**Kick-off: compact vertical split tube furnace**

University and industrial materials labs want to heat small hung samples in an upright quartz tube, under vacuum or slow argon or nitrogen. Their present furnaces take too much bench. We'll build a compact bench furnace that splits open along the tube, 300 a year.

**It must fit**
- Customers' tubes: 50 ±0.5 mm outside, 44 mm bore, 600 ±2 mm long.
- 1/4 inch hose for pump and gas.
- A 230 V socket shared with the pump, so under 1.5 kW.
- A bench space 450 mm wide and 450 mm deep, closed. Height up to 1.2 m, with open room above.

**It must do**
- Hold 900 °C for days, and get there from cold within an hour.
- Heat at least 150 mm of tube, with the middle 50 mm even within 2 °C.
- Carry samples up to 100 g.
- Hold 0.013 mbar, and gas up to 0.2 bar gauge.
- Let the operator reach the hot length of the tube from the front. Opening it must stop the heating, and one failed control part must not let it run away.
- Let a technician change a tube without disturbing heater or wiring.

**Safety and handling**
- IEC 61010-1, including touch temperatures, the 10 degree tilt and the push test (a fifth of the weight, at the top).
- Under 30 kg, so two people can lift it.

**Cost and making**
Works cost should stay under 1,900 euro. We are a sheet-metal and machining shop. There is no money for moulds or press tools made for this product, and one fitter assembles each furnace from start to finish.

**Design reasoning**

**What the tube and the bench demand**

Three loads matter. Vacuum presses the end fittings together with 0.1 N/mm² × π/4 × 50² = 196 N. Gas at 0.2 bar pushes them apart with 39 N, and with 49 N at the 0.25 bar where the relief valve opens. The push test on a furnace of about 25 kg is 50 N at the top. Heat is the other load: I rate the chamber for 1100 °C peaks, 200 °C above what it must hold for days.

**Controls below, heater on a column**

A control box beside a 260 mm wide body would have 190 mm of the bench width, on the side where the door hinges or latches. I put the controls in a base of 340 × 300 × 150, which also gives the furnace its stance. The body's underside is 323 mm above the lid, so its heat rises away from the electronics; how warm the box gets is to be tested.

Two side posts would stand where hinges and latch belong. One rear column leaves front and sides free and hides most of the wiring. It is a 100 × 20 channel of 3 mm S235. The push gives 50 N × 932 mm = 46.6 N·m at the upper bolts. With the bolt holes taken off, the section modulus is about 636 mm³, so the stress is 73 MPa. Even the whole 245 N hung on the tube's axis, 122 mm in front, would add only 47 MPa, and S235 yields at 235. A flat 3 mm strip would see 358 MPa and yield. Two extra feet stand under a heel at the column's back, because the weight sits well back.

**One fixed half, one door**

Both halves could swing, but then sensors and supply would cross moving joints. I fix the rear half and hang the front half as a door that opens 125 degrees. Both thermocouples sit in the rear half, so no sensor cable crosses the hinge. Only the door's power and earth wires do, in a loop.

**A heater without a mould**

Heater halves are commonly moulded round their coils. That needs a tool we can't buy. Insulating brick can be cut, but it is heavy and slow to heat. I cut alumina fibre board instead: 160 mm across flats, with a chamber 75 mm in bore and 200 mm long. Six drilled channels of 8.5 mm in each half take coils 7.8 mm across, slid in from above. Each coil shines through a 4 mm slit whose lips keep it in. Alumina pegs carry its weight, and separate neck blocks close the ends. The necks are 52 mm, 1 mm clear of the tube all round.

Each half has one FeCrAl wire, 1 mm thick and 12 m long, of 22 ohms. In series they give 230² / 44 = 1,200 W at 1.6 W/cm² of wire surface. Parallel halves need 88 ohms each. At the same surface load that means 19 m of 0.63 mm wire, which oxidises through sooner. Series wins.

A 1 mm stainless shell holds the fibre, with 32 mm or more of air between its flats and the casing's walls. A 60 mm fan blows room air into the rear half, and the door has slots.

**Sealing a tube that varies**

With fixed O-ring grooves, the tube has to be forced through rings that are already tight. I use two silicone rings at each end, between 45 degree cones. Three M5 screws close cap on collar, metal to metal, and wedge the rings inward. Squeeze is 22% on a 50 mm tube, 18% at 49.5 and 26% at 50.5.

If both flanges were fixed, a tube 2 mm over length would be loaded by the brackets. Only the lower flange is screwed down. The upper one rides on the tube, 3 mm above its tray, and two shoulder screws let it rise 5 mm, so tubes of 597 to 605 mm fit. Vacuum then passes through PTFE pads into the quartz: 196 N over 443 mm² is 0.44 MPa. Slots in the brackets line the tube up once, at assembly.

Fibre plugs inside the tube shield the flanges. The upper one hangs from a hook in the top cap, and the sample hangs from the same hook on its own wire.

**Stopping the heat**

A two-pole relay feeds the heater. Its coil is in series with the controller's alarm contact, a separate limiter with its own thermocouple, a door reed switch and an 80 °C casing cut-out. A second reed breaks the drive to the solid state relay.

**How each family is made**

- Casings, base and brackets are laser cut and bent, from 1.5 mm DC01 and from S235 of 2 to 4 mm, then powder coated. Two small pieces are bare galvanised sheet, so that their screws earth them. Most bends have an inside radius of one thickness. Clinch nuts give threads in thin sheet.
- Stainless costs more, so to hold 1,900 euro we make only the heater's liner and strips, the flanges, the gas fittings and the valves from it.
- Flanges and most valve parts are turned from 304, so their sealing faces are round and concentric. The tee and valve bodies are milled.
- Fibre is milled from block. Hangers and heater tails are bent wire.

**Bought parts**

Controller, limiter, relays, heat sink, switch, inlet, fan, thermocouples, cut-out, reeds, gauge, relief valve, hose barbs, hinges, latch, feet, O-rings and fasteners are all catalogue items.

**Order of assembly**

Weld and coat the sheet parts and press in their nuts. Wire the base, then bolt on the column and brackets. Build each heater, and fit it into its half before the bottom cap goes on. Hang the door, bolt on the body, push in the thermocouples from behind and fit the fan on its plate. Close the column and lid. Last come the lower flange, the tube and the upper flange, each flange with its valve already on.

**Check against the brief**

- Tube 50 ±0.5, length 600 ±2: met, 597 to 605 mm.
- 1/4 inch hose: met, barb crests 7.6 mm.
- Under 1.5 kW: met, 1.2 kW plus a few watts for controls and fan.
- Bench space: met, about 400 × 395 mm over the cable loops, and 1,088 mm to the top of the gauge. Drawing the tube out upward takes about 1.5 m above the bench.
- 900 °C for days, within an hour: to be tested. The controller is to ramp at 20 °C a minute, which takes 44 minutes.
- Heated length: met, 199 mm of coil. Evenness: to be tested.
- Sample of 100 g: met at the hook; the sample's wire is the user's. With the plug, about 1.3 N on the 2 mm hook, 18 mm wide, gives 7 MPa.
- 0.013 mbar: to be tested. The valves' 2.5 mm passages and the fibre plugs will slow pumping.
- 0.2 bar: to be tested. The rings' grip must hold 49 N. If they slip, the shoulder screws stop the flange. A tube filled cold to 0.2 bar and heated with both valves shut has about a third of its volume at 900 °C. Its pressure would rise to 1.21 / (2/3 + 1/3 × 293/1173) = 1.61 bar absolute, or 0.6 bar gauge. So the tee carries a relief valve that opens at 0.25 bar. Vacuum pulls its poppet onto the seat, but it is one more possible leak.
- Front access: met, 125 degrees.
- Heat off when open, and no runaway: two reeds and the separate limiter are provided; to be tested.
- Tube change: met. Three flange screws come out and three are loosened; heater and wiring stay.
- Touch temperatures: missed when the furnace is switched off hot, otherwise to be tested. The bare quartz above and below the body needs guards if it proves too hot. The fan must run until the furnace is cool, but the rocker switch stops it. Before release it needs its own feed from ahead of that switch, through a thermostat on the casing. Still to be worked out are the thermostat's place and switching points, by trial, the feed's way through base and body, and a warning at the hatch, behind which the fan then stays live.
- 10 degree tilt: to be tested; I estimate 14 degrees backward.
- Push test: missed when loose, at an estimated 30 N against 50 N. The open door shifts weight to the right, which must be worked out for tilt and push. Two M6 screws from under the bench are needed to hold it, so it may only be released for use screwed down. Whether the labs will drill their benches has still to be asked. They pass through two holes 300 mm apart into nuts in the base's floor. Two of 60 mm and two of 80 mm, threaded to the head, lie in the box with large washers, for bench tops 10 to 50 mm thick.
- Under 30 kg: not shown. I estimate 25 kg; the pieces' weights must be added up from the model.
- Works cost: not costed; it needs part prices and shop hours before release. Cut fibre, bent mild steel and catalogue controls serve it, and nothing needs a mould or press tool.
- One fitter, 300 a year: to be tried on the first furnace.
- Rest of IEC 61010-1: to be tested, above all earthing, insulation and, with a relay contact welded, the bare coils behind the open door.

The model doesn't yet have the fan's own feed with its thermostat, the hatch's warning or the bench screws with their washers.

design.py (build123d, millimetres) builds the pieces and their assembly, and ends with product, the parts list, where each made piece names the folder of its shop programs. Part 1 of 4:

FILE: design.py
"""Compact vertical split tube furnace: 1.2 kW, quartz tube 50 x 600, one zone of 200."""

import math

from build123d import *


# The tube's axis is x = y = 0.
SHEET = 1.5  # casings; bends have an inside radius of one thickness unless another is named
THIN = 1  # stainless pieces inside the body
MEDIUM = 2  # tray and shelf
PLATE = 3  # column, doubler, body bars, upper arms and lower bracket
CLEAR = {3: 3.4, 4: 4.5, 5: 5.5, 6: 6.6}  # clearance holes
CLINCH = {3: (4.2, 6.3, 1.5), 4: (5.4, 7.9, 2), 5: (6.4, 8.7, 2), 6: (8.7, 11, 4)}  # shank, body, height
WASHER = {4: (4.3, 9, 0.8), 5: (5.3, 10, 1)}  # ISO 7089: bore, outside, thickness
TOOTHED = {3: (3.2, 6, 0.4), 4: (4.3, 8, 0.5), 6: (6.4, 11, 0.7)}  # DIN 6798 A: they lock, and earth a cover through its paint
NUT_M4 = (4, 7, 3.2)  # ISO 4032: thread, flats, height
LOCK_NUT_M4 = (4, 7, 5)  # ISO 10511
NUT_M8 = (8, 13, 4)  # ISO 4035
M3, M4, M5 = (3, 0.5), (4, 0.7), (5, 0.8)  # threads: diameter, pitch
EDGE, RELIEF_L = 0.5, 1.5  # chamfer of machined pieces; groove at the end of an outside thread
PLAY = 0.06  # on the diameter of a shaft that runs or slips in its hole
COAT = 0.2  # room between two powder-coated faces
WIRE_BEND, WIRE_HOOK = 3, 3.2  # centre line of bent wires: radius, half width of a hook
VOLTS, WATTS, AMPS, GAS_BAR = 230, 1200, 5.2, 0.2

# Heating body: each half is drawn as the rear one, about the middle of the hot zone.
BODY_W, BODY_D, BODY_H = 260, 230, 320
BODY_Z = 633
BODY_R = 8  # upright corners
CAP_H = 35
GAP = 1  # from the parting plane to the casing; only the fibre faces meet
RETURN = 18  # flanges of shell and cap lug
SIDE, BACK, SHELL_TOP = BODY_W / 2, BODY_D / 2, BODY_H / 2 - CAP_H
NOTCH_D, OPENING_H = 64, 280  # round the tube; between the lips of the caps
CAP_LUG_W, CAP_LUG_H, CAP_LUG_IN, CAP_LUG_Y, CAP_ACCESS = 30, 20, 10, 60, 9
CAP_SPOTS = [(CAP_LUG_IN - SIDE, CAP_LUG_Y), (0, BACK - CAP_LUG_IN), (SIDE - CAP_LUG_IN, CAP_LUG_Y)]
SLOT_L, SLOT_W, SLOT_PITCH, SLOT_ROWS, SLOT_COLUMNS = 38, 8, 15, 10, 51
FAN_X, REAR_SLOT_X = -86, 81  # air comes in left of the column and leaves right of it
FAN, FAN_T, FAN_PITCH, FAN_BORE, FAN_HUB, FAN_STRUT, FAN_STUD, FAN_RPM = 60, 25, 50, 57, 32, 3.2, 35, 4100
HATCH, FAN_PLATE, HATCH_PITCH = (62, 92), (68, 124), (48, 108)  # the fan and its plug come out backward, past the column
GRILLE_W, GRILLE_PITCH, INLET_ROWS, OUTLET_ROWS = 4, 6, 9, 24  # too narrow for a fingertip (ISO 13857)
FIBRE_R, FIBRE_H = 80, 300  # half an octagon, to its flats; its ends reach behind the lips of the caps
ZONE_D, ZONE_H, NECK_D = 75, 200, 52
COIL_D, COIL_WIRE, COIL_R, COILS, COIL_TURNS = 7.8, 1, 45, 6, 92  # one wire of 12 m and 22 ohms a half
COIL_ANGLES = [(k + 0.5) * 180 / COILS for k in range(COILS)]
SLIT_W = 4  # each coil shines through a slit, whose lips key it in
CHANNEL_D = 8.5  # the coils slide into drilled channels instead of being moulded in
COIL_MEAN = COIL_D - COIL_WIRE
LINK_R, LINK_SLANT, LINK_BEND = 36, 45, 2  # the lower links pass through the slits and lie on the chamber's floor
PEG_D, PEG_L, PEG_Z, PEG_GAP = 2, 20, (-50, 0, 50), 4  # pegs carry each coil where half a turn is wound open
PEG_R, PEG_DEPTH = COIL_R - CHANNEL_D / 2, PEG_L + 0.5
LEAD_D, LEAD_LAP = 2, (56, 68)  # tails of the element, and where they lap its ends in the wall
LEAD_Z = (ZONE_H - LEAD_D) / 2
LEAD_POCKET, LEAD_SLOT = 108, 4  # in the core's top, for the upper links and the tails
LEAD_AIR = 5  # round a tail in the inner shell
NECK_STEP = SHEET + 0.5  # clears the cap's lip and collar
HEATER_DROP = (FIBRE_H - OPENING_H) / 2 + 0.5  # with the bottom cap off, the heater sinks clear of the top cap's lip
STRIP_IN, STRIP_CREASE, STRIP_OUT, STRIP_H = 72, 79, 110, 278
STRIP_LIP, STRIP_Y, STRIP_FLANGE = 1.5, 3, 19  # from the parting plane to the backs of lip and face, and to the flange's edge
FIBRE_SLOPE = (STRIP_Y - STRIP_LIP) / (STRIP_CREASE - STRIP_IN)  # bevel under the lips
FIBRE_LAND = STRIP_CREASE - STRIP_Y / FIBRE_SLOPE
STRIP_HOLE, STRIP_HOLE_X, STRIP_HOLE_Y, STRIP_PITCH, STRIP_HOLES = 5, 103.5, 12, 10, 25
STRIP_SCREW = (99, 132)
EAR_X, EAR_Y, EAR_Z, EAR_W, EAR_END = 97, 8, 115, 14, 106  # ears of the inner shell
POST_X, POST_Y, POST_Z, POST_HOLE = 100, 44, 85, 10  # saddle tabs for terminals and interlock
BUSH_D, BUSH_L, RING_L, STUD_L = 14, 15, 8, 45  # heater terminals
TAIL_Y = POST_Y - BUSH_L - NUT_M4[2] - WASHER[4][2] - LEAD_D / 2
LUG, EARTH_LUGS, POST_LUGS = 0.8, (2, 2, 1), (1, 1, 1, 1, 2)  # ring lugs: thickness, and how many each stud takes
EARTH_SPOT = (60, 96)
PROBE_D, PROBE_HOLE, PROBE_L, PROBE_STUDS, PROBE_HEAD = 5, 7, 85, 26, 6  # thermocouples
PROBE_Z, PROBE_WINDOW = (0, 40), (40, 88)  # for control and for the limiter; their window in the column
PILOT_D, PILOT_DEPTH = 5, 4  # marks the middle of the hot zone
PROBE_BLOCK, PROBE_TERMINAL = (14, 16, 15), (3, -4, 9)  # the screw terminals lie sunk in the ceramic
REED_L, REED_X, REED_Y, REED_Z, REED_HOLE = 50, 102, 5, 100, 8.4  # below the hot zone, where the casing is coolest
WALL_Y, WALL_Z = (14, 62), 26  # screws of the cut-out's bracket
CUTOUT_X, CUTOUT_Y, CUTOUT_PITCH, CUTOUT_TAB, CUTOUT_STEP = 111, 45, 24, 36, 24
CUTOUT_BODY, CUTOUT_BUTTON, CUTOUT_POSTS = 11, 17, 12  # heights; from its middle to the flags on its flat tabs
RESET_BOOT = (12, 8)  # a closed grommet in the right wall, through which a finger presses the button; hole, bore
LEAD_AT, LEAD_BUSH = (68, 88), (15.9, 14.3, 8.8, 8, 20)  # strain relief of the door lead: hole, its flats, cord, head, length
SUPPLY_D = 7
SUPPLY_AT, SUPPLY_BUSH = (111, 78), (12.7, 11.4, SUPPLY_D, 6, 15)  # and of the supply lead
GROMMET_D, GROMMET_BORE, GROMMET_ROOM = 20, 15, 28
SPLIT_D, SPLIT_BORE, SPLIT_GATE = 16, 11, 10  # grommet in the column's cover, and the way in from the edge
SENSOR_Z, SENSOR_GROMMET = -50, (8, 5)  # where the second reed's wires leave the rear half; hole, bore
MOUNT_ALONG, MOUNT_ACROSS = 200, 182  # four holes, alike in the lid and the rear shell

# Hinges and latch
HINGE_L, HINGE_Z, LEAF_W, LEAF_T, KNUCKLE_D, PIN_D = 60, 78, 27, 8, 13, 6
HINGE_OFF, LEAF_ROOT = 10, 3  # axis from the side wall; leaf's back from the parting plane
KNUCKLES = [(-HINGE_L / 2, -HINGE_L / 4), (0.2, HINGE_L / 4)]
LEAF_NOTCH = KNUCKLE_D / 2 + 0.5
PIN_HEAD = (10, 1.5)
HINGE_SCREW, LEAF_TAPPED, PIN_PLAY = (18, 18), (5.2, 6.3), 0.1
DOOR_OPEN, LEVER_OPEN = 125, 130
LATCH_L, LATCH_W, LATCH_T, LATCH_BASE = 75, 25, 1.2, 42
LATCH_PIVOT, LATCH_NOSE, LATCH_PIN, LEVER_W = 8.4, 6.6, 3, 17
BAIL_PIVOT, BAIL_REACH, BAIL_T, BAIL_H = (-7, 6), 26.2, 1.8, 4.2
LATCH_HOLES, LATCH_SET = (-11, -36), 3  # slots in the door set how hard the latch draws
CATCH_Y, CATCH_HOLE = 17, (9.5, 7)

# Column and brackets
HEIGHT = 1040
COLUMN_W, COLUMN_D = 100, 20
COLUMN_Y = BACK + PLATE  # its front face
COLUMN_HOLE_X = 34
COLUMN_BOLTS = (45, 108)
WIRE_Z = 76  # wire way from base to column
CLIP_Z, SPARE_Z = 250, 360
CLIP_REACH, CLIP_BAND, TIE_H, PROBE_CABLE = 10, 1.2, 4, 3.2
BRIDGES = (160, 440, 790, 1010)
BRIDGE_H, BRIDGE_T, BAR_H = 20, 4, 40
SUPPLY_X, SUPPLY_Z = 36, 640  # where the supply lead leaves the cover
HEEL_Y, HEEL_D, HEEL_T = 26, 40, 4  # the column's own two feet and their plate
UPPER_W, UPPER_H, UPPER_Z, UPPER_FRONT = 128, 42, 900, -56
UPPER_SLOT, TRAY_SCREWS = (-44, 96), (-15, 52, 78)
ARM_SCREWS = (14, COLUMN_HOLE_X)
TRAY_FRONT, TRAY_BACK, TRAY_H = -48, 88, 23
LOWER_W, LOWER_H, LOWER_Z, LOWER_FRONT, LOWER_SLOT = 102, 38, 335, 18, (30, 78)
SHELF_FRONT, SHELF_BACK, SHELF_H, SHELF_SLOT = -56, 78, 40, 22
SHELF_SCREWS = (42, 66)
SET_ACROSS, SET_UPRIGHT = 3, 8  # travel of the slots that centre the tube, and of those that set its height

# Base: drawn about the middle of its underside.
BASE_W, BASE_D, BASE_H = 340, 300, 150
FOOT_H, FOOT_IN, FOOT_SEAT = 20, (16, 20, 13), 5.6  # in from the sides, the front and the back
LID_H, APRON, SLOPE = 12, 24, 15
BOX_H = BASE_H - FOOT_H - LID_H
SET_BACK = (BOX_H - APRON) * math.tan(math.radians(SLOPE))
LID_HOLE = 8.5
RAILS = [BASE_D / 2 - 45 - k * MOUNT_ACROSS for k in (0, 1)]
RAIL_W, RAIL_H, RAIL_L, RIM = 24, 12, 300, 16
WINDOW_W, WINDOW_H, WINDOW_R, FRAME_T = 300, 70, 9, 4
PANEL_W, PANEL_H = 324, 88
PANEL_SCREWS = [(x, y * s) for x, y in ((-156, 25), (0, 39.5), (156, 25)) for s in (-1, 1)]
CONTROLLER_AT, LAMP_AT, ROCKER_AT = (-93, 0), (78, 7), (118, 7)
CONTROLLER_FRONT, CONTROLLER_DEPTH, CONTROLLER_PITCH, CONTROLLER_POSTS = 7, 80, 6.2, 41.2
DISPLAYS = [((-10.5, 8.5), 51, 19), ((-0.5, -11), 31, 12)]  # middle, width, height
ROCKER_TILT, ROCKER_PIVOT = 8, 1.1
DOUBLER_W = 110
SINK_AT, SINK_L, SINK_W, SINK_T, SINK_H, SINK_SCREWS = (15, -18), 70, 90, 8, 30, 24
SSR_PITCH, SSR_POSTS = 47.6, (24.3, 12.7)
SINK_HOLES = [spot for s in (-1, 1) for spot in ((s * SSR_PITCH / 2, 0), (0, s * SINK_SCREWS / 2))]
RELAY_AT, RELAY_PITCH = (125, -15), 60
BARRIER_AT, BARRIER_PITCH, BARRIER_WAYS, BARRIER_SCREWS = (-16, 70), 12, 6, 86
INLET_AT, BASE_EARTH = (125, 60), (80, 67)
LIMITER_AT, LIMITER_BOX, LIMITER_PITCH, LIMITER_TABS = (-128, 90), (56, 45, 30), 68, 16
LIMITER_INPUT = (16, 5, 20)  # its thermocouple terminals: along the side, pitch, height
SNUBBER_AT, SNUBBER_BOX, SNUBBER_LUG = (-82, 68), (24, 14, 16), 18
ANCHOR_AT = (150, -100)  # two M6 screws from under the bench tie the front down

# Tube and flanges: a flange is drawn from its cap's outer face toward the tube.
TUBE_D, TUBE_BORE, TUBE_L = 50, 44, 600
SHELF_Z = 321  # the lower flange stands here
FLANGE_D, FLANGE_T, FLANGE_GAP, FLANGE_PCD = 88, 7, 2, 76
COLLAR_D, TOP_COLLAR, BOTTOM_COLLAR = 64, 58, 45
CAP_FLOOR, PAD_T, STOP_D = 4, 1, 66
SEAT_CHAMFER = 1.5  # the bottom cap clears the shelf's bends at both ends of its slots
COUPLING_BORE, SEAL_BORE = 51.2, 60.4  # quick coupling for a furnace tube of 50 +-0.5; the rings lie free until the screws are tight
ORING_BORE, ORING_CORD, ORINGS = 49, 5, (16.5, 26.5)  # beyond the rings each collar guides the tube over 14 or more
WEDGE_IN, WEDGE_OUT = 4.1, 1  # half widths of a gland, whose 45 degree cones squeeze the ring by 22% and which it fills to 80%
CAP_TOP = SHELF_Z + TUBE_L + 2 * (CAP_FLOOR + PAD_T)
FLOAT = 3  # the top flange rides on the tube, this far above its tray
GUIDE_D, GUIDE_L, GUIDE_THREAD, GUIDE_NECK, GUIDE_HEAD = 5, 10, 8, (3, 2), (9, 4, 2.5)  # its shoulder screws let it rise 5 more
TRAY_Z = CAP_TOP - 2 * FLANGE_T - FLANGE_GAP - FLOAT
STEM_D, STEM_BORE, SPIGOT_D, SPIGOT_L = 16, 8, 12, 5
SPIGOT_PRESS = 0.02  # the stems are tapped home and fused without filler
TEE, TEE_Z, TEE_BOSS, TEE_BOSS_D, TEE_TURN = 24, 988, 19, 19, 10
TOP_STEM_L = TEE_Z - TEE_BOSS - CAP_TOP
HOOK_R, HOOK_BEND, HOOK_DROP, HOOK_WIRE, HANGER_WIRE, STAND_WIRE = 9, 8, 18, 2, 2, 2
PLUG_D, PLUG_H, PLUG_Z = 42, 40, 98
PLUG_HOLE, HANGER_R, STAND_R = 9, 12, 19  # the hole passes gas, sample wire and the hanger's hook
R18, R14 = (9.73, 0.907), (13.16, 1.337)  # ISO 7-1, taper R in parallel Rp: on PTFE tape they seal over a whole turn, so valves and gauge can be aimed
PORT_L, PORT_OUT, PORT_BORE = 8, 1.5, 5  # an R1/8 end, and what of it stays outside its port
PORT_TAPPED, TEE_TAPPED, GAUGE_TAPPED = (10, 18), (12, TEE + 1), (13.5, 15.5)  # depth of the thread and of its drill, which crosses the tee from side to side
GAUGE_D, GAUGE_DEPTH, GAUGE_FRONT, GAUGE_Z, GAUGE_ZERO = 64, 28, 17, 45, 27
GAUGE_FLUTE, GAUGE_VENT = (12, 0.8), -10  # radius and depth; angle of the vent screw
GAUGE_THREAD, GAUGE_OUT = 13, 4  # its R1/4 end, and what of it stays outside the tee
GAUGE_LEDGE, GAUGE_GASKET = 2.8, 1  # the bezel squeezes the gasket under the glass
BLOWOFF_BAR, BLOWOFF_HEX, BLOWOFF_D, BLOWOFF_L = 0.25, 7, 12, 26  # relief valve: where it opens, height of its hexagon, barrel, length

# Needle valve: gas flows along x, the needle lies along z.
VALVE_L, VALVE_W, VALVE_TOP = 50, 22, 14
VALVE_BOSS_D, BONNET_D = 18, 16
NUT_FLATS, FITTING_FLATS = 17, 14  # spanners: packing nut; nipple, barb and bonnet
SEAL_T = 1  # copper ring under the bonnet
UPPER_VALVE_X, LOWER_VALVE_Z = 45, 268
NIPPLE_L = UPPER_VALVE_X - VALVE_L / 2 - TEE / 2  # from port to port
BOTTOM_STEM_L = SHELF_Z - LOWER_VALVE_Z - VALVE_L / 2 - NIPPLE_L
SEAT_D, SEAT_Z, SEAT_FLOOR, PASSAGE_D, PASSAGE_Z = 3, 1, -5, 2.5, 2.7
BONNET_THREAD, NEEDLE_THREAD, NEEDLE_D, NEEDLE_HOLE, LIFT = (12, 1), (6, 0.75), 5, 5.1, 3
BONNET_FOOT, BONNET_FLATS_Z, BONNET_SHOULDER, BONNET_TOP = 7, 17, 24, 36
BONNET_TAPPED, NUT_TAPPED = (8.5, VALVE_TOP - SEAT_Z), (11.5, 13)  # depth of the thread and of its drill
NEEDLE_THREAD_Z, NEEDLE_ROOM = 12, 6.5  # the bonnet is drilled clear below its inside thread
PACKING_BORE, PACKING_D, PACKING_Z, PACKING_H, BACKUP_T, GLAND_H = 4.9, 9, 28, 5, 1, 6
PACKING_PRESS = 0.08  # on the diameter of the stuffing box
NEEDLE_SHOULDER = PACKING_Z - BACKUP_T - LIFT
NUT_FOOT, NUT_HEX, NUT_TOP, NUT_NECK, NUT_CONE = 26, 40, 53, 14, 2.5
HANDLE_D, HANDLE_L, HANDLE_Z, HANDLE_TURN, HANDLE_PIN = 10, 52, 64, -47, 2
BARB_HEX, BARB_L, BARB_ROOT, BARB_CREST, BARB_BORE = 7, 20, 6.4, 7.6, 4  # for 1/4 inch hose
BARB_PITCH, BARB_LAND = 4, 1
BARB_TIP = VALVE_L / 2 + PORT_OUT + BARB_HEX + BARB_L
BARBS = [BARB_HEX + k * BARB_PITCH for k in range(1, BARB_L // BARB_PITCH)]

UP = (Align.CENTER, Align.CENTER, Align.MIN)
DOWN = (Align.CENTER, Align.CENTER, Align.MAX)
CUT = Mode.SUBTRACT
X, Y, Z = Vector(1, 0, 0), Vector(0, 1, 0), Vector(0, 0, 1)
BOTH = (-1, 1)


def facing(way, *point):
    """A place whose z axis points the given way."""
    return Plane(origin=point, z_dir=way).location


def behind(place, depth):
    """The place on the far side of a wall, looking the other way."""
    return place * Pos(0, 0, -depth) * Rot(180, 0, 0)


def within(frames, places):
    return [frame * place for frame in frames for place in places]


def raised(places, height):
    return [place * Pos(0, 0, height) for place in places]


def backed(places, depth):
    return [behind(place, depth) for place in places]


def locked(places, d=4):
    """The places on top of toothed washers."""
    return raised(places, TOOTHED[d][2])


def polar(radius, angle):
    return radius * math.cos(math.radians(angle)), radius * math.sin(math.radians(angle))


def outline(points, plane=Plane.XY):
    """A sketch through corner points; on Plane.XZ they are radius and height of a turned piece."""
    return plane * Face(Wire.make_polygon(points))


def span(u0, u1, v0, v1, plane=Plane.XY):
    """A rectangular sketch between limits."""
    return outline([(u0, v0), (u1, v0), (u1, v1), (u0, v1)], plane)


def folded(points, thickness, plane=Plane.XY, radii=None):
    """The section of a bent sheet that lies to the left of the points; radii names larger inside radii by point."""
    line = [Vector(p) for p in points]
    normals = [Z.cross(b - a).normalized() for a, b in zip(line, line[1:])]
    pairs = list(zip([normals[0], *normals], [*normals, normals[-1]]))
    other = [p + (a + b) * (thickness / (1 + a.dot(b))) for p, (a, b) in zip(line, pairs)]
    with BuildSketch() as section:
        Polygon(*line, *other[::-1], align=None)
        for k, (a, b) in enumerate(pairs[1:-1], 1):
            radius = (radii or {}).get(k, thickness)
            inner, outer = (other[k], line[k]) if a.cross(b).Z > 0 else (line[k], other[k])
            fillet(section.vertices().sort_by_distance(inner)[0], radius)
            fillet(section.vertices().sort_by_distance(outer)[0], radius + thickness)
    return plane * section.sketch


def hexagon(flats, z=0):
    with BuildSketch(Plane.XY.offset(z)) as section:
        RegularPolygon(flats / 2, 6, major_radius=False)
    return section.sketch


def flatted(d, flats):
    with BuildSketch() as section:
        Circle(d / 2)
        Rectangle(2 * d, flats, mode=Mode.INTERSECT)
    return section.sketch


def chamfered_hexagon(flats, start, end):
    """Turned outline that takes the corners off both ends of a hexagon, at 30 degrees."""
    face, out = flats / 2 - 0.3, 2
    drop = math.copysign(out * math.tan(math.radians(30)), end - start)
    return [(face, start), (face + out, start + drop), (face + out, end - drop), (face, end)]


def tap_drill(size):
    return round(size[0] - size[1], 1)


def relief_d(size):
    """DIN 76 groove."""
    return round(size[0] - 1.6 * size[1], 1)


def male_end(size, tip, shoulder):
    """Turned outline of an outside thread, from its chamfer to the groove at its shoulder."""
    way, r, root = math.copysign(1, shoulder - tip), size[0] / 2, relief_d(size) / 2
    groove, ramp = shoulder - way * RELIEF_L, way * (r - root)
    return [(root, tip), (r, tip + ramp), (r, groove - ramp), (root, groove), (root, shoulder)]


def tapped(size, depths):
    """A blind thread as the sizes of a counterbored hole."""
    return tap_drill(size) / 2, size[0] / 2, *depths


def half_octagon(flat, start):
    """Corners of the heater's outline, from right to left."""
    short = flat * math.tan(math.radians(22.5))
    return [(flat, start), (flat, short), (short, flat), (-short, flat), (-flat, short), (-flat, start)]


# Frames of the modules
BASE = Pos(0, COLUMN_Y - BASE_D / 2, FOOT_H)
FRONT = Pos(0, (SET_BACK - BASE_D) / 2, (APRON + BOX_H) / 2) * Rot(90 - SLOPE, 0, 0)
PANEL = BASE * FRONT * Pos(0, 0, -SHEET - FRAME_T)
CONTROLLER, LAMP, ROCKER = PANEL * Pos(*CONTROLLER_AT), PANEL * Pos(*LAMP_AT), PANEL * Pos(*ROCKER_AT) * Rot(0, 0, 90)
INLET = Pos(INLET_AT[0], BASE_D / 2, INLET_AT[1]) * Rot(90, 180, 0)
SINK = Pos(*SINK_AT, SHEET)
SSR = SINK * Pos(0, 0, SINK_T)
RELAY = Pos(*RELAY_AT, SHEET) * Rot(0, 0, 90)
BARRIER = Pos(*BARRIER_AT, SHEET)
LIMITER, SNUBBER = [Pos(*at, SHEET) * Rot(0, 0, 90) for at in (LIMITER_AT, SNUBBER_AT)]
COLUMN = Pos(0, COLUMN_Y, 0)
REAR = Pos(0, 0, BODY_Z)
DOOR = REAR * Rot(0, 0, 180)
HALVES = (REAR, DOOR)
ENDS = [half * Rot(0, turn, 0) for half in HALVES for turn in (0, 180)]  # rear top, rear bottom, door top, door bottom
HINGES = [REAR * Pos(SIDE + HINGE_OFF, 0, s * HINGE_Z) for s in BOTH]
CATCH = Plane((-SIDE, CATCH_Y, 0), x_dir=Y, z_dir=-X).location
LATCH = CATCH * Pos(-BAIL_REACH, 0, 0)
BOTTOM = Pos(0, 0, SHELF_Z)
TOP = Pos(0, 0, CAP_TOP) * Rot(0, 180, 0)
BRANCH = Pos(0, 0, TEE_Z) * Rot(0, 0, TEE_TURN)
VALVES = [Plane((0, 0, LOWER_VALVE_Z), x_dir=-Z, z_dir=-X).location, BRANCH * Pos(UPPER_VALVE_X, 0, 0) * Rot(90, 0, 0)]
NEEDLES = [VALVES[0], VALVES[1] * Rot(0, 0, HANDLE_TURN)]
GAUGE = Pos(0, 0, TEE_Z + TEE_BOSS + GAUGE_OUT)
DIAL = GAUGE * Pos(0, -GAUGE_FRONT, GAUGE_Z) * Rot(90, 0, 0)

# Screw places in their module's frame: the face under the head, z out of the work
FEET = [facing(-Z, i * (BASE_W / 2 - FOOT_IN[0]), j * (BASE_D / 2 - inset), 0) for i in BOTH for j, inset in zip(BOTH, FOOT_IN[1:])]
HEELS = [facing(-Z, s * COLUMN_HOLE_X, HEEL_Y, FOOT_H) for s in BOTH]
ANCHORS = [Pos(s * ANCHOR_AT[0], ANCHOR_AT[1], SHEET) for s in BOTH]
LID_SCREWS = [Pos(s * MOUNT_ALONG / 2, y, BOX_H) for y in RAILS for s in BOTH]
FLOOR_SCREWS = [unit * Pos(s * pitch / 2, 0, 0) for unit, pitch in ((RELAY, RELAY_PITCH), (BARRIER, BARRIER_SCREWS), (LIMITER, LIMITER_PITCH)) for s in BOTH]
FLOOR_SCREWS += [SNUBBER * Pos(SNUBBER_LUG, 0, 0)]
SINK_FIXINGS = [behind(SINK * Pos(0, s * SINK_SCREWS / 2, 0), SHEET) for s in BOTH]
BOLT_SPOTS = [(s * COLUMN_HOLE_X, z) for z in COLUMN_BOLTS for s in BOTH]
BRACKET_SCREWS = [facing(-Y, s * x, 0, z) for x, z in ((COLUMN_HOLE_X, LOWER_Z), *[(x, UPPER_Z) for x in ARM_SCREWS]) for s in BOTH]
COVER_SCREWS = [facing(Y, s * COLUMN_HOLE_X, COLUMN_D, z) for z in BRIDGES for s in BOTH]
SLIDE_SCREWS = [facing(s * X, s * LOWER_W / 2, y, LOWER_Z) for s in BOTH for y in SHELF_SCREWS]
TRAY_FIXINGS = [facing(s * X, s * UPPER_W / 2, y, UPPER_Z) for s in BOTH for y in TRAY_SCREWS]
MOUNTS = [facing(Y, i * MOUNT_ACROSS / 2, BACK, j * MOUNT_ALONG / 2) for i in BOTH for j in BOTH]
CAP_SCREWS = [facing(-Z, x, y, SHELL_TOP - SHEET) for x, y in CAP_SPOTS]
BOTH_CAPS = CAP_SCREWS + within([Rot(0, 180, 0)], backed(CAP_SCREWS, 2 * SHEET))  # the top cap is screwed from inside, the bottom one from below
CAP_LUGS = [Pos(x, y, SHELL_TOP) * Rot(0, 0, turn) for (x, y), turn in zip(CAP_SPOTS, (180, 90, 0))]
TAILS = [Pos(0, TAIL_Y, 0) * Rot(0, 0, turn) for turn in (180, 0)]
PEGS = [Rot(0, 0, angle) * facing(-X, PEG_R, 0, z) for angle in COIL_ANGLES for z in PEG_Z]
EAR_SCREWS = [facing(-Y, s * EAR_X, EAR_Y, EAR_Z) for s in BOTH]
STRIP_SCREWS = [facing(-Y, s * STRIP_SCREW[0], STRIP_Y - THIN, STRIP_SCREW[1]) for s in BOTH]
HINGE_SCREWS = {hand: [facing(-hand * X, hand * (SIDE - SHEET), HINGE_SCREW[0], i * HINGE_Z + j * HINGE_SCREW[1]) for i in BOTH for j in BOTH] for hand in BOTH}
LEAF_HOLES = [facing(-X, -HINGE_OFF, HINGE_SCREW[0], s * HINGE_SCREW[1]) for s in BOTH]
CATCH_SCREWS = [CATCH * Pos(CATCH_HOLE[0], s * CATCH_HOLE[1], 0) for s in BOTH]
LATCH_SCREWS = [Rot(0, 0, 180) * LATCH * Pos(x, 0, 0) for x in LATCH_HOLES]
WALL_SCREWS = [facing(X, SIDE, y, s * WALL_Z) for y in WALL_Y for s in BOTH]
FAN_SEAT = Plane((FAN_X, BACK, 0), x_dir=X, z_dir=Y).location  # where the fan's plate lies on the rear wall
BLOWER = FAN_SEAT * Pos(0, 0, -FAN_T)  # the fan's outlet face
HATCH_SCREWS = [FAN_SEAT * Pos(i * HATCH_PITCH[0] / 2, j * HATCH_PITCH[1] / 2, SHEET) for i in BOTH for j in BOTH]
FAN_STUDS = [BLOWER * Pos(i * FAN_PITCH / 2, j * FAN_PITCH / 2, FAN_T + SHEET) for i in BOTH for j in BOTH]
CUTOUT = Plane((CUTOUT_X, CUTOUT_Y, 0), x_dir=Y, z_dir=X).location
RESET = facing(X, SIDE, CUTOUT_Y, 0)
CUTOUT_SCREWS = [CUTOUT * Pos(s * CUTOUT_PITCH / 2, 0, 0) for s in BOTH]
PROBES = [Plane((0, BACK, z), x_dir=Z, z_dir=Y).location for z in PROBE_Z]
PROBE_FIXINGS = within(PROBES, [Pos(s * PROBE_STUDS / 2, 0, 0) for s in BOTH])
FLANGE_SPOTS = [polar(FLANGE_PCD / 2, 90 + 120 * k) for k in range(3)]
SEAT_SPOTS = [polar(FLANGE_PCD / 2, 90 + 60 * s) for s in BOTH]  # from below, two screws hold the bottom flange and two guide the top one

# Places in the product's frame
TERMINALS = [half * facing(-Y, s * POST_X, POST_Y, POST_Z) for half in HALVES for s in BOTH]  # one an element tail
POSTS = [*TERMINALS, REAR * facing(-Y, POST_X, POST_Y, -POST_Z)]  # the fifth joins the door's return to the supply
INTERLOCK = [half * facing(-Y, s * x, POST_Y, -z) for half, s in zip(HALVES, BOTH) for x, z in ((REED_X, REED_Z), (POST_X, POST_Z))]  # two reeds, two magnets
EARTHS = [BASE * Pos(*BASE_EARTH, SHEET), *[half * facing(-Z, -s * EARTH_SPOT[0], EARTH_SPOT[1], SHELL_TOP - SHEET) for half, s in zip(HALVES, BOTH)]]
LEAD_BUSHES = [REAR * facing(X, SIDE, -s * LEAD_AT[0], LEAD_AT[1]) for s in BOTH]
SUPPLY = REAR * Plane((SUPPLY_AT[0], BACK, SUPPLY_AT[1]), x_dir=X, z_dir=Y).location
BASE_EXIT, SENSOR_EXIT, COVER_EXIT = facing(Y, 0, COLUMN_Y, WIRE_Z), REAR * facing(Y, 0, BACK, SENSOR_Z), COLUMN * Pos(SUPPLY_X, COLUMN_D, SUPPLY_Z) * Rot(-90, 0, 0)
FAN_PLUG = REAR * facing(X, FAN_X + 8, BACK - 12, FAN / 2 + 9)  # just inside the hatch, above the fan
CLIP = COLUMN * Plane((0, PLATE, CLIP_Z), x_dir=X, z_dir=Y).location
TIES = {  # tie mounts by what they are welded to: name, place, way of the bundle, way out of the wall, bundle's diameter
    "Base shell-1": [
        ("loom front", (80, -85, FOOT_H + SHEET), Y, Z, 7), ("loom right", (55, 3, FOOT_H + SHEET), X, Z, 7),
        ("loom left", (-90, 3, FOOT_H + SHEET), X, Z, 7), ("probe base", (-55, -25, FOOT_H + SHEET), Y, Z, 4.5)],
    "Base side-2": [("mains", (BASE_W / 2 - SHEET, -20, 90), Y, -X, 5)],
    "Column-1": [(f"{name} {k}", (s * x, COLUMN_Y + PLATE, z), Z, Y, SUPPLY_D)
                 for name, s in (("supply", 1), ("probe", -1)) for k, (x, z) in enumerate(((CLIP_REACH, 130), (CLIP_REACH, 390), (SUPPLY_X, 545)), 1)],
    "Rear shell-1": [
        ("rear back", (0, BACK - SHEET, BODY_Z + POST_Z), X, -Y, 3), ("rear right", (SIDE - SHEET, 92, BODY_Z + 35), Z, -X, 3),
        ("rear left", (SHEET - SIDE, 70, BODY_Z), Z, X, 1.5), ("rear low", (-45, BACK - SHEET, BODY_Z - 65), X, -Y, 2)],
    "Door shell-1": [("door front", (0, SHEET - BACK, BODY_Z + POST_Z), X, Y, 3)],
}
TIE_MOUNTS = [(wall, name, Plane(at, x_dir=along, z_dir=out).location, d) for wall, ties in TIES.items() for name, at, along, out, d in ties]
FLANGE_SCREWS = [Pos(x, y, z) for z in (SHELF_Z + 2 * FLANGE_T + FLANGE_GAP, CAP_TOP) for x, y in FLANGE_SPOTS]
SEAT_SCREWS, GUIDE_SCREWS = [[facing(-Z, x, y, z) for x, y in SEAT_SPOTS] for z in (SHELF_Z - MEDIUM, TRAY_Z + FLOAT)]


# ---------------------------------------------------------------- base


def make_base_shell():
    """Front, floor and rear wall in one strip."""
    front, rear, brow = -BASE_D / 2, BASE_D / 2, SET_BACK - BASE_D / 2
    with BuildPart() as shell:
        section = [(brow + RIM, BOX_H), (brow, BOX_H), (front, APRON), (front, 0), (rear, 0), (rear, BOX_H), (rear - RIM, BOX_H)]
        extrude(folded(section, SHEET, Plane.YZ), amount=BASE_W / 2 - SHEET, both=True)
        with BuildSketch(Plane(FRONT)):
            RectangleRounded(WINDOW_W, WINDOW_H, WINDOW_R)
        extrude(amount=-SHEET, mode=CUT)
        with BuildSketch():  # air comes in beside the heat sink
            with Locations((SINK_AT[0], SINK_AT[1] - SINK_W / 2 - 25)), GridLocations(10, 0, 8, 1):
                SlotOverall(30, 4, rotation=90)
        extrude(amount=SHEET, mode=CUT)
        with BuildSketch(Plane.XZ.offset(-rear)):  # and leaves at the rear
            with Locations((-INLET_AT[0], WIRE_Z)), GridLocations(0, 10, 1, 6):
                SlotOverall(60, 4)
            with Locations(INLET_AT):
                Rectangle(27.5, 32)  # IEC 60320 C14 inlet with fuse
            with Locations((0, WIRE_Z - FOOT_H)):
                Circle(GROMMET_D / 2)
            with Locations(*[(x, z - FOOT_H) for x, z in BOLT_SPOTS]):
                Circle(CLEAR[6] / 2)
        extrude(amount=SHEET, mode=CUT)
        for places, d in ((FEET, CLINCH[5][0]), (ANCHORS, CLINCH[6][0]), (FLOOR_SCREWS, CLINCH[4][0]), (SINK_FIXINGS, CLEAR[4]), ([Pos(*BASE_EARTH)], 4)):
            with Locations(*places):
                Hole(d / 2, SHEET)
    return shell.part


def make_base_side():
    front, rear = -BASE_D / 2, BASE_D / 2
    with BuildPart() as side:
        with BuildSketch(Plane.YZ) as blank:
            Polygon((front, 0), (rear, 0), (rear, BOX_H), (front + SET_BACK, BOX_H), (front, APRON), align=None)
            fillet(blank.vertices(), 2 * SHEET)
        extrude(amount=SHEET / 2, both=True)
    return side.part


def make_rail(length, hole):
    """A channel, open upward, with two holes of the lid's pattern."""
    with BuildPart() as rail:
        section = [(-RAIL_W / 2, RAIL_H), (-RAIL_W / 2, 0), (RAIL_W / 2, 0), (RAIL_W / 2, RAIL_H)]
        extrude(folded(section, SHEET, Plane.YZ), amount=length / 2, both=True)
        with GridLocations(MOUNT_ALONG, 0, 2, 1):
            Hole(hole / 2)
    return rail.part


def make_cross_member():
    return make_rail(BASE_W - 2 * SHEET, CLINCH[4][0])


def make_lid_rail():
    return make_rail(RAIL_L, CLEAR[4])


def make_doubler():
    """Carries the column's moment into the floor and the rear cross member."""
    half, foot, top, deep = DOUBLER_W / 2, FOOT_H + SHEET, BASE_H - LID_H - SHEET - RAIL_H, 60
    with BuildPart() as doubler:
        extrude(folded([(half, -deep), (half, 0), (-half, 0), (-half, -deep)], PLATE, Plane.XY.offset(foot)), amount=top - foot)
        extrude(span(-3 * PLATE, 0, foot, foot + PLATE, Plane.YZ), amount=half, both=True, mode=CUT)  # clears the shell's bend
        with BuildSketch(Plane.XZ):
            with Locations(*BOLT_SPOTS):
                Circle(CLINCH[6][0] / 2)
            with Locations((0, WIRE_Z)):
                Circle(GROMMET_ROOM / 2)
        extrude(amount=PLATE, mode=CUT)
    return doubler.part


def make_window_frame():
    with BuildPart() as frame:
        with BuildSketch():
            RectangleRounded(PANEL_W, PANEL_H, 3)
            RectangleRounded(WINDOW_W, WINDOW_H, WINDOW_R, mode=CUT)
        extrude(amount=FRAME_T)
        with Locations(*PANEL_SCREWS):
            Hole(3 / 2)  # M3
    return frame.part


def make_control_panel():
    with BuildPart() as panel:
        with BuildSketch():
            RectangleRounded(PANEL_W, PANEL_H, 3)
            with Locations(CONTROLLER_AT):
                Rectangle(92, 45, mode=CUT)  # 1/8 DIN
            with Locations(LAMP_AT):
                Circle(16.3 / 2, mode=CUT)
            with Locations(ROCKER_AT):
                Rectangle(22, 28.5, mode=CUT)
            with Locations(*PANEL_SCREWS):
                Circle(CLEAR[3] / 2, mode=CUT)
        extrude(amount=-SHEET)
    return panel.part


def make_lid():
    half, front, rear, bend = BASE_W / 2, SET_BACK - BASE_D / 2, BASE_D / 2, 2 * SHEET
    with BuildPart() as lid:
        extrude(folded([(rear, 0), (rear, LID_H), (front, LID_H), (front, 0)], SHEET, Plane.YZ), amount=half - bend, both=True)
        extrude(folded([(half, 0), (half, LID_H), (-half, LID_H), (-half, 0)], SHEET, Plane.XZ.offset(bend - rear)), amount=rear - front - 2 * bend)
        with BuildSketch():  # the lips close at the corners, under the bend reliefs
            with Locations((0, (front + rear) / 2)):
                with GridLocations(0, rear - front - SHEET, 1, 2):
                    Rectangle(BASE_W, SHEET)
                with GridLocations(BASE_W - SHEET, 0, 2, 1):
                    Rectangle(SHEET, rear - front - 2 * SHEET - 0.5)
        extrude(amount=LID_H - bend - 0.5)
        with Locations(*LID_SCREWS):
            Hole(LID_HOLE / 2, BASE_H)
    return lid.part


# ---------------------------------------------------------------- column and brackets


def make_column():
    half = COLUMN_W / 2
    with BuildPart() as column:
        extrude(folded([(-half, COLUMN_D), (-half, 0), (half, 0), (half, COLUMN_D)], PLATE, Plane.XY.offset(FOOT_H)), amount=HEIGHT - FOOT_H)
        with BuildSketch(Plane.XZ):
            with Locations(*BOLT_SPOTS, *[(s * COLUMN_HOLE_X, SPARE_Z) for s in BOTH]):
                Circle(CLEAR[6] / 2)
            with Locations((0, WIRE_Z), (0, BODY_Z + SENSOR_Z)):
                Circle(GROMMET_ROOM / 2)
            with Locations((0, BODY_Z + sum(PROBE_Z) / 2)):
                RectangleRounded(*PROBE_WINDOW, 8)
            with Locations((0, CLIP_Z)):
                Circle(CLEAR[4] / 2)
        extrude(amount=-PLATE, mode=CUT)
        with Locations(*BRACKET_SCREWS):
            Hole(CLINCH[5][0] / 2, PLATE)
    return column.part


def make_column_plate(depth, thickness):
    with BuildPart() as plate:
        extrude(span(PLATE - COLUMN_W / 2, COLUMN_W / 2 - PLATE, PLATE, depth), amount=-thickness)
        fillet(plate.edges().filter_by(Axis.Z).group_by(Axis.Y)[0], PLATE)
    return plate.part


def make_column_top():
    return make_column_plate(COLUMN_D, PLATE)


def make_column_heel():
    """Closes the column's lower end, and takes the two feet that stand behind its weight."""
    with BuildPart() as heel:
        add(Pos(0, 0, FOOT_H + HEEL_T) * make_column_plate(HEEL_D, HEEL_T))
        fillet(heel.edges().filter_by(Axis.Z).group_by(Axis.Y)[-1], 12)
        with Locations(*HEELS):
            Hole(M5[0] / 2)
    return heel.part


def make_column_bridge():
    with BuildPart() as bridge:
        with BuildSketch(Plane.XZ):
            Rectangle(COLUMN_W - 2 * PLATE, BRIDGE_H)
            with GridLocations(2 * COLUMN_HOLE_X, 0, 2, 1):
                Circle(4 / 2, mode=CUT)  # M4
        extrude(amount=BRIDGE_T)
    return bridge.part


def make_column_cover():
    """The supply lead's hole is open to the edge, so that the cover goes on and off with the lead in place."""
    half = COLUMN_W / 2 - PLATE - 0.5
    with BuildPart() as cover:
        with BuildSketch(Plane.XZ.offset(-COLUMN_D)):
            add(span(-half, half, FOOT_H + HEEL_T + 0.5, HEIGHT - PLATE - 0.5))
            with Locations((SUPPLY_X, SUPPLY_Z)):
                Circle(SPLIT_D / 2, mode=CUT)
                Rectangle(SPLIT_D, SPLIT_GATE, align=(Align.MIN, Align.CENTER), mode=CUT)
        extrude(amount=SHEET)
        with Locations(*COVER_SCREWS):
            Hole(CLEAR[4] / 2, SHEET)
    return cover.part


def make_body_bar():
    with BuildPart() as bar:
        with BuildSketch(Plane.XZ):
            RectangleRounded(MOUNT_ACROSS + 24, BAR_H, 5)
            with GridLocations(MOUNT_ACROSS, 0, 2, 1):
                Circle(CLEAR[6] / 2, mode=CUT)
        extrude(amount=PLATE)
    return bar.part


def make_bracket(section, height, slot, screws, travel, slant):
    """It stands on the column's face; the slots in foot and cheek line the tube up."""
    with BuildPart() as bracket:
        extrude(folded(section, PLATE), amount=height / 2, both=True)
        fillet(bracket.edges().filter_by(Axis.X).group_by(Axis.Y)[0], 1.5)
        with BuildSketch(Plane.YZ):
            with Locations((sum(slot) / 2, 0)):
                SlotOverall(slot[1] - slot[0], CLEAR[5])
        extrude(amount=UPPER_W, both=True, mode=CUT)
        with BuildSketch(Plane.XZ.offset(-COLUMN_Y)):
            with Locations(*[(x, 0) for x in screws]):
                SlotCenterToCenter(travel, CLEAR[5], rotation=slant)
        extrude(amount=PLATE, mode=CUT)
    return bracket.part


def make_upper_arm():
    return make_bracket([(UPPER_W / 2, UPPER_FRONT), (UPPER_W / 2, COLUMN_Y), (PLATE, COLUMN_Y)], UPPER_H, UPPER_SLOT, ARM_SCREWS, SET_ACROSS, 0)


def make_lower_bracket():
    half = LOWER_W / 2
    fork = [(half, LOWER_FRONT), (half, COLUMN_Y), (-half, COLUMN_Y), (-half, LOWER_FRONT)]
    return make_bracket(fork, LOWER_H, LOWER_SLOT, [s * COLUMN_HOLE_X for s in BOTH], SET_UPRIGHT, 90)


def make_tray():
    """It steadies the top flange, whose collar and guide screws slide in its holes."""
    half, bend = UPPER_W / 2 - PLATE, 2 * MEDIUM
    with BuildPart() as tray:
        section = [(half, -TRAY_H), (half, 0), (-half, 0), (-half, -TRAY_H)]
        extrude(folded(section, MEDIUM, Plane.XZ.offset(-TRAY_BACK)), amount=TRAY_BACK - TRAY_FRONT - bend)
        extrude(folded([(0, 0), (TRAY_FRONT, 0), (TRAY_FRONT, -TRAY_H)], MEDIUM, Plane.YZ), amount=half - bend, both=True)
        extrude(span(TRAY_FRONT, TRAY_FRONT + MEDIUM, -TRAY_H, -bend - 1, Plane.YZ), amount=half - 0.5, both=True)
        Hole(COLLAR_D / 2 + 0.5)
        with Locations(*SEAT_SPOTS, *FLANGE_SPOTS):  # the flange screws' tips pass through too
            Hole(CLEAR[6] / 2)
        with BuildSketch(Plane.YZ):
            with Locations(*[(y, UPPER_Z - TRAY_Z) for y in TRAY_SCREWS]):
                Circle(CLINCH[5][0] / 2)
        extrude(amount=half, both=True, mode=CUT)
    return tray.part


def make_shelf():
    """The bottom flange is screwed down on it; its stem comes in through the open slot."""
    half = LOWER_W / 2 - PLATE - COAT
    with BuildPart() as shelf:
        section = [(-half, SHELF_H), (-half, 0), (half, 0), (half, SHELF_H)]
        extrude(folded(section, MEDIUM, Plane.XZ.offset(-SHELF_BACK)), amount=SHELF_BACK - SHELF_FRONT)
        with BuildSketch(Plane.YZ):
            Polygon((SHELF_FRONT, 2.5 * MEDIUM), (0, SHELF_H), (SHELF_FRONT, SHELF_H), align=None)
            with Locations(*[(y, LOWER_Z - SHELF_Z + MEDIUM) for y in SHELF_SCREWS]):
                Circle(CLINCH[5][0] / 2)
        extrude(amount=half, both=True, mode=CUT)
        with BuildSketch():
            SlotCenterPoint((0, SHELF_FRONT), (0, 0), SHELF_SLOT)
            for spots, d in ((SEAT_SPOTS, CLEAR[5]), (FLANGE_SPOTS, CLEAR[6])):  # the flange screws' tips pass through
                with Locations(*spots):
                    SlotCenterToCenter(SET_ACROSS, d)
        extrude(amount=MEDIUM, mode=CUT)
    return shelf.part


# ---------------------------------------------------------------- casing of the body


def make_shell(hand):
    """Outer wall of one half; hand is the side that has the hinges."""
    lip = SIDE - RETURN
    with BuildPart() as shell:
        section = [(lip, GAP), (SIDE, GAP), (SIDE, BACK), (-SIDE, BACK), (-SIDE, GAP), (-lip, GAP)]
        extrude(folded(section, SHEET, radii={2: BODY_R - SHEET, 3: BODY_R - SHEET}), amount=SHELL_TOP, both=True)
        with Locations(*HINGE_SCREWS[hand]):
            Hole(CLEAR[4] / 2, SHEET)
        extrude(facing(X, hand * SIDE, *LEAD_AT) * flatted(*LEAD_BUSH[:2]), amount=SHEET, both=True, mode=CUT)
    return shell.part


def make_rear_shell():
    with BuildPart() as shell:
        add(make_shell(1))
        with BuildSketch(Plane.XZ.offset(-BACK)):
            with Locations((REAR_SLOT_X, 0)), GridLocations(0, GRILLE_PITCH, 1, OUTLET_ROWS):
                SlotOverall(SLOT_L, GRILLE_W)
            with Locations((FAN_X, 0)):
                RectangleRounded(*HATCH, 4)
            with Locations((0, SENSOR_Z)):
                Circle(SENSOR_GROMMET[0] / 2)
            with Locations(SUPPLY_AT):
                add(flatted(*SUPPLY_BUSH[:2]))
        extrude(amount=SHEET, mode=CUT)
        nuts = [(MOUNTS, CLINCH[6][0]), (CATCH_SCREWS + raised(HATCH_SCREWS, -SHEET), CLINCH[4][0])]
        for places, d in (*nuts, (WALL_SCREWS, CLEAR[3]), ([RESET], RESET_BOOT[0]), (PROBE_FIXINGS, M3[0]), (PROBES, PROBE_HOLE)):
            with Locations(*places):
                Hole(d / 2, SHEET)
    return shell.part


def make_fan_plate():
    """Cover of the hatch and grille of the fan, which hangs on its four studs."""
    with BuildPart() as plate:
        with BuildSketch(FAN_SEAT):
            RectangleRounded(*FAN_PLATE, 4)
            for k in range(INLET_ROWS):
                z = (k - (INLET_ROWS - 1) / 2) * GRILLE_PITCH
                with Locations((0, z)):
                    SlotOverall(round(math.sqrt(FAN_BORE**2 - 4 * z**2)), GRILLE_W, mode=CUT)
        extrude(amount=SHEET)
        for places, d in ((HATCH_SCREWS, CLEAR[4]), (FAN_STUDS, M4[0])):
            with Locations(*places):
                Hole(d / 2, SHEET)
    return plate.part


def make_door_shell():
    with BuildPart() as shell:
        add(make_shell(-1))
        with BuildSketch(Plane.XZ.offset(-BACK)):
            with GridLocations(SLOT_COLUMNS, SLOT_PITCH, 3, SLOT_ROWS):
                SlotOverall(SLOT_L, SLOT_W)
            Rectangle(SLOT_COLUMNS, 2 * SLOT_PITCH, mode=CUT)
        extrude(amount=SHEET, mode=CUT)
        with BuildSketch(*LATCH_SCREWS):
            SlotCenterToCenter(LATCH_SET, CLEAR[4])
        extrude(amount=-SHEET, mode=CUT)
    return shell.part

def make_saddle():
    """End plate of a shell: it takes a cap, the inner shell's ears and two terminals."""
    half, face, tab = SIDE - SHEET, EAR_Y + THIN, 20
    edge, low = face + 2 * SHEET, POST_Z - tab / 2
    with BuildPart() as saddle:
        with BuildSketch(Plane.XY.offset(SHELL_TOP)) as blank:
            add(span(-half, half, edge, BACK - SHEET))
            fillet(blank.vertices().group_by(Axis.Y)[-1], BODY_R - SHEET)
            Polygon(*half_octagon(FIBRE_R + THIN + 0.5, 0), align=None, mode=CUT)
            with Locations(*[(s * POST_X, POST_Y - 2 * SHEET) for s in BOTH]):
                Rectangle(tab + 4, SHELL_TOP - low + 4, align=UP[1:], mode=CUT)  # the long tabs are bent out of these windows
            for s in BOTH:  # the flanges of the cover strips pass here
                add(span(*sorted((s * (EAR_X + tab / 2), s * (SIDE - RETURN))), 0, STRIP_FLANGE + 2), mode=CUT)
            with Locations(*CAP_SPOTS):
                Circle(CLINCH[4][0] / 2, mode=CUT)
            with Locations(*[(s * EARTH_SPOT[0], EARTH_SPOT[1]) for s in BOTH]):
                Circle(4 / 2, mode=CUT)
        extrude(amount=-SHEET)
        for s in BOTH:
            short = [(edge + SHEET, SHELL_TOP), (face, SHELL_TOP), (face, EAR_Z - EAR_W / 2)]
            long = [(POST_Y + SHEET, low), (POST_Y + SHEET, SHELL_TOP), (POST_Y - 3 * SHEET, SHELL_TOP)]
            extrude(folded(short, SHEET, Plane.YZ.offset(s * EAR_X)), amount=tab / 2, both=True)
            extrude(folded(long, SHEET, Plane.YZ.offset(s * POST_X)), amount=tab / 2, both=True)
        with Locations(*EAR_SCREWS):
            Hole(CLINCH[4][0] / 2, THIN + SHEET)
        for x, z, d in ((POST_X, POST_Z, POST_HOLE), (REED_X, REED_Z, REED_HOLE)):
            with Locations(*[facing(-Y, s * x, POST_Y, z) for s in BOTH]):
                Hole(d / 2, SHEET)
    return saddle.part


def make_cap_plate():
    half, top, notch = SIDE - SHEET, BODY_H / 2, NOTCH_D / 2 + SHEET
    with BuildPart() as plate:
        extrude(folded([(BACK - SHEET, top), (GAP, top), (GAP, SHELL_TOP)], SHEET, Plane.YZ), amount=half, both=True)
        fillet(plate.edges().filter_by(Axis.Z).group_by(Axis.Y)[-1], BODY_R - SHEET)
        extrude(span(0, BACK, SHELL_TOP, OPENING_H / 2, Plane.YZ), amount=SIDE - RETURN, both=True, mode=CUT)
        Hole(notch, top)
    return plate.part


def make_cap_floor():
    """Plate of a bottom cap, whose screws are reached through it."""
    with BuildPart() as floor:
        add(make_cap_plate())
        with Locations(*CAP_SPOTS):
            Hole(CAP_ACCESS / 2, BODY_H)
    return floor.part


def make_cap_rim():
    with BuildPart() as rim:
        band = [(SIDE, GAP), (SIDE, BACK), (-SIDE, BACK), (-SIDE, GAP)]
        extrude(folded(band, SHEET, Plane.XY.offset(SHELL_TOP), {1: BODY_R - SHEET, 2: BODY_R - SHEET}), amount=CAP_H)
    return rim.part


def make_cap_lug():
    """Welded inside the rim; drawn about its screw."""
    wall = CAP_LUG_IN - SHEET
    with BuildPart() as lug:
        extrude(folded([(CAP_LUG_IN - RETURN, 0), (wall, 0), (wall, CAP_LUG_H)], SHEET, Plane.XZ), amount=CAP_LUG_W / 2, both=True)
        Hole(CLINCH[4][0] / 2)
    return lug.part


def make_cap_collar():
    """Rolled wall of the notch round the tube."""
    with BuildPart() as collar:
        with BuildSketch(Plane.XY.offset(OPENING_H / 2)):
            Circle(NOTCH_D / 2 + SHEET)
            Circle(NOTCH_D / 2, mode=CUT)
            Polygon((0, 0), (NOTCH_D, 2 * GAP), (0, 2 * NOTCH_D), (-NOTCH_D, 2 * GAP), align=None, mode=Mode.INTERSECT)
        extrude(amount=(BODY_H - OPENING_H) / 2)
    return collar.part


def make_window_collar():
    """The door's upper collar has an opening into the air gap."""
    with BuildPart() as collar:
        add(make_cap_collar())
        extrude(span(-6.5, 6.5, OPENING_H / 2 + 4, BODY_H / 2 - 5, Plane.XZ), amount=-NOTCH_D, mode=CUT)
    return collar.part


def inner_section(ears, z=0):
    """Half an octagon between two flanges, whose faces lie this far behind the parting plane."""
    back = ears + THIN
    return folded([(EAR_END, back), *half_octagon(FIBRE_R + THIN, back), (-EAR_END, back)], THIN, Plane.XY.offset(z))


def make_inner_shell():
    """It hangs on the saddles by four ears; four more, at its ends, carry the cover strips."""
    turns, air = [Rot(0, turn, 0) for turn in (0, 180)], LEAD_D / 2 + LEAD_AIR
    probes = raised(PROBES, FIBRE_R + THIN - BACK)
    with BuildPart() as shell:
        extrude(inner_section(EAR_Y), amount=STRIP_H / 2 - EAR_W, both=True)
        with BuildSketch(Plane.YZ):
            Rectangle(2 * (EAR_Y + 3 * THIN), STRIP_H)  # of the flanges only four ears are left
            with GridLocations(0, 2 * EAR_Z, 1, 2):
                Rectangle(BODY_D, EAR_W, mode=CUT)
            with Locations((0, LEAD_Z - HEATER_DROP / 2)):
                RectangleRounded(2 * (TAIL_Y + air), HEATER_DROP + 2 * air, air)  # round the element's tails
        extrude(amount=EAR_END, both=True, mode=CUT)
        for s in BOTH:
            extrude(inner_section(STRIP_Y, s * (STRIP_H - EAR_W) / 2), amount=EAR_W / 2, both=True)
        for places, d in ((within(turns, EAR_SCREWS), CLEAR[4]), (within(turns, STRIP_SCREWS), CLINCH[3][0]), (probes, PROBE_HOLE + 2)):
            with Locations(*places):
                Hole(d / 2, 2 * THIN)
    return shell.part


def make_cover_strip():
    """Keeps the fibre in its shell and covers the terminals; the cooling air crosses from half to half through its holes."""
    inside = STRIP_OUT - THIN
    with BuildPart() as strip:
        section = [(inside, STRIP_FLANGE), (inside, STRIP_Y), (STRIP_CREASE, STRIP_Y), (STRIP_IN, STRIP_LIP)]
        extrude(folded(section, THIN), amount=STRIP_H / 2, both=True)
        for wall, across in ((Plane.XZ.offset(-STRIP_Y), STRIP_HOLE_X), (Plane.YZ.offset(inside), STRIP_HOLE_Y)):
            with BuildSketch(wall):
                with Locations((across, 0)), GridLocations(0, STRIP_PITCH, 1, STRIP_HOLES):
                    Circle(STRIP_HOLE / 2)
            extrude(amount=THIN, mode=CUT)
        with Locations(*[facing(Y, STRIP_SCREW[0], STRIP_Y, s * STRIP_SCREW[1]) for s in BOTH]):
            Hole(CLEAR[3] / 2, THIN)
    return strip.part


def make_cutout_bracket():
    """A plate on the wall with a cranked tongue, which holds the cut-out's face toward the heater and its button toward the wall."""
    wall, rim = SIDE - SHEET, 7
    with BuildPart() as bracket:
        with BuildSketch(Plane.YZ.offset(wall)):
            add(span(WALL_Y[0] - rim, WALL_Y[1] + rim, -WALL_Z - rim, WALL_Z + rim))
            add(span(CUTOUT_STEP - 3 * SHEET, BACK, -CUTOUT_TAB / 2 - SHEET, CUTOUT_TAB / 2 + SHEET), mode=CUT)
        extrude(amount=-SHEET)
        tongue = [(wall, WALL_Y[0]), (wall, CUTOUT_STEP), (CUTOUT_X, CUTOUT_STEP), (CUTOUT_X, CUTOUT_Y + CUTOUT_PITCH / 2 + rim)]
        extrude(folded(tongue, SHEET), amount=CUTOUT_TAB / 2, both=True)
        with Locations(*WALL_SCREWS, *CUTOUT_SCREWS):
            Hole(CLINCH[3][0] / 2, 2 * SHEET)
    return bracket.part


# ---------------------------------------------------------------- heater


def fibre_section(bore):
    """Half an octagon, bevelled under the lips of the cover strips."""
    with BuildSketch() as section:
        Polygon((FIBRE_LAND, 0), *half_octagon(FIBRE_R, FIBRE_SLOPE * (FIBRE_R - FIBRE_LAND)), (-FIBRE_LAND, 0), align=None)
        fillet(section.vertices().filter_by_position(Axis.Y, 2 * STRIP_Y, BACK), 2)
        Circle(bore / 2, mode=CUT)
    return section.sketch


def windings():
    """Each coil's angle, its way (-1 down and clockwise, 1 up), and the headings at which the wire runs on and off."""
    step = 180 / COILS
    skew = math.degrees(math.asin(COIL_MEAN / (2 * polar(COIL_R, step / 2)[1])))
    coils = []
    for k, (angle, way) in enumerate(zip(COIL_ANGLES, BOTH * (COILS // 2))):
        top = 90 * way if k in (0, COILS - 1) else angle + way * step / 2 + 90 + skew
        foot = angle - LINK_SLANT + 90 * (1 - way)
        coils.append((angle, way, *(foot, top)[::way]))
    return coils
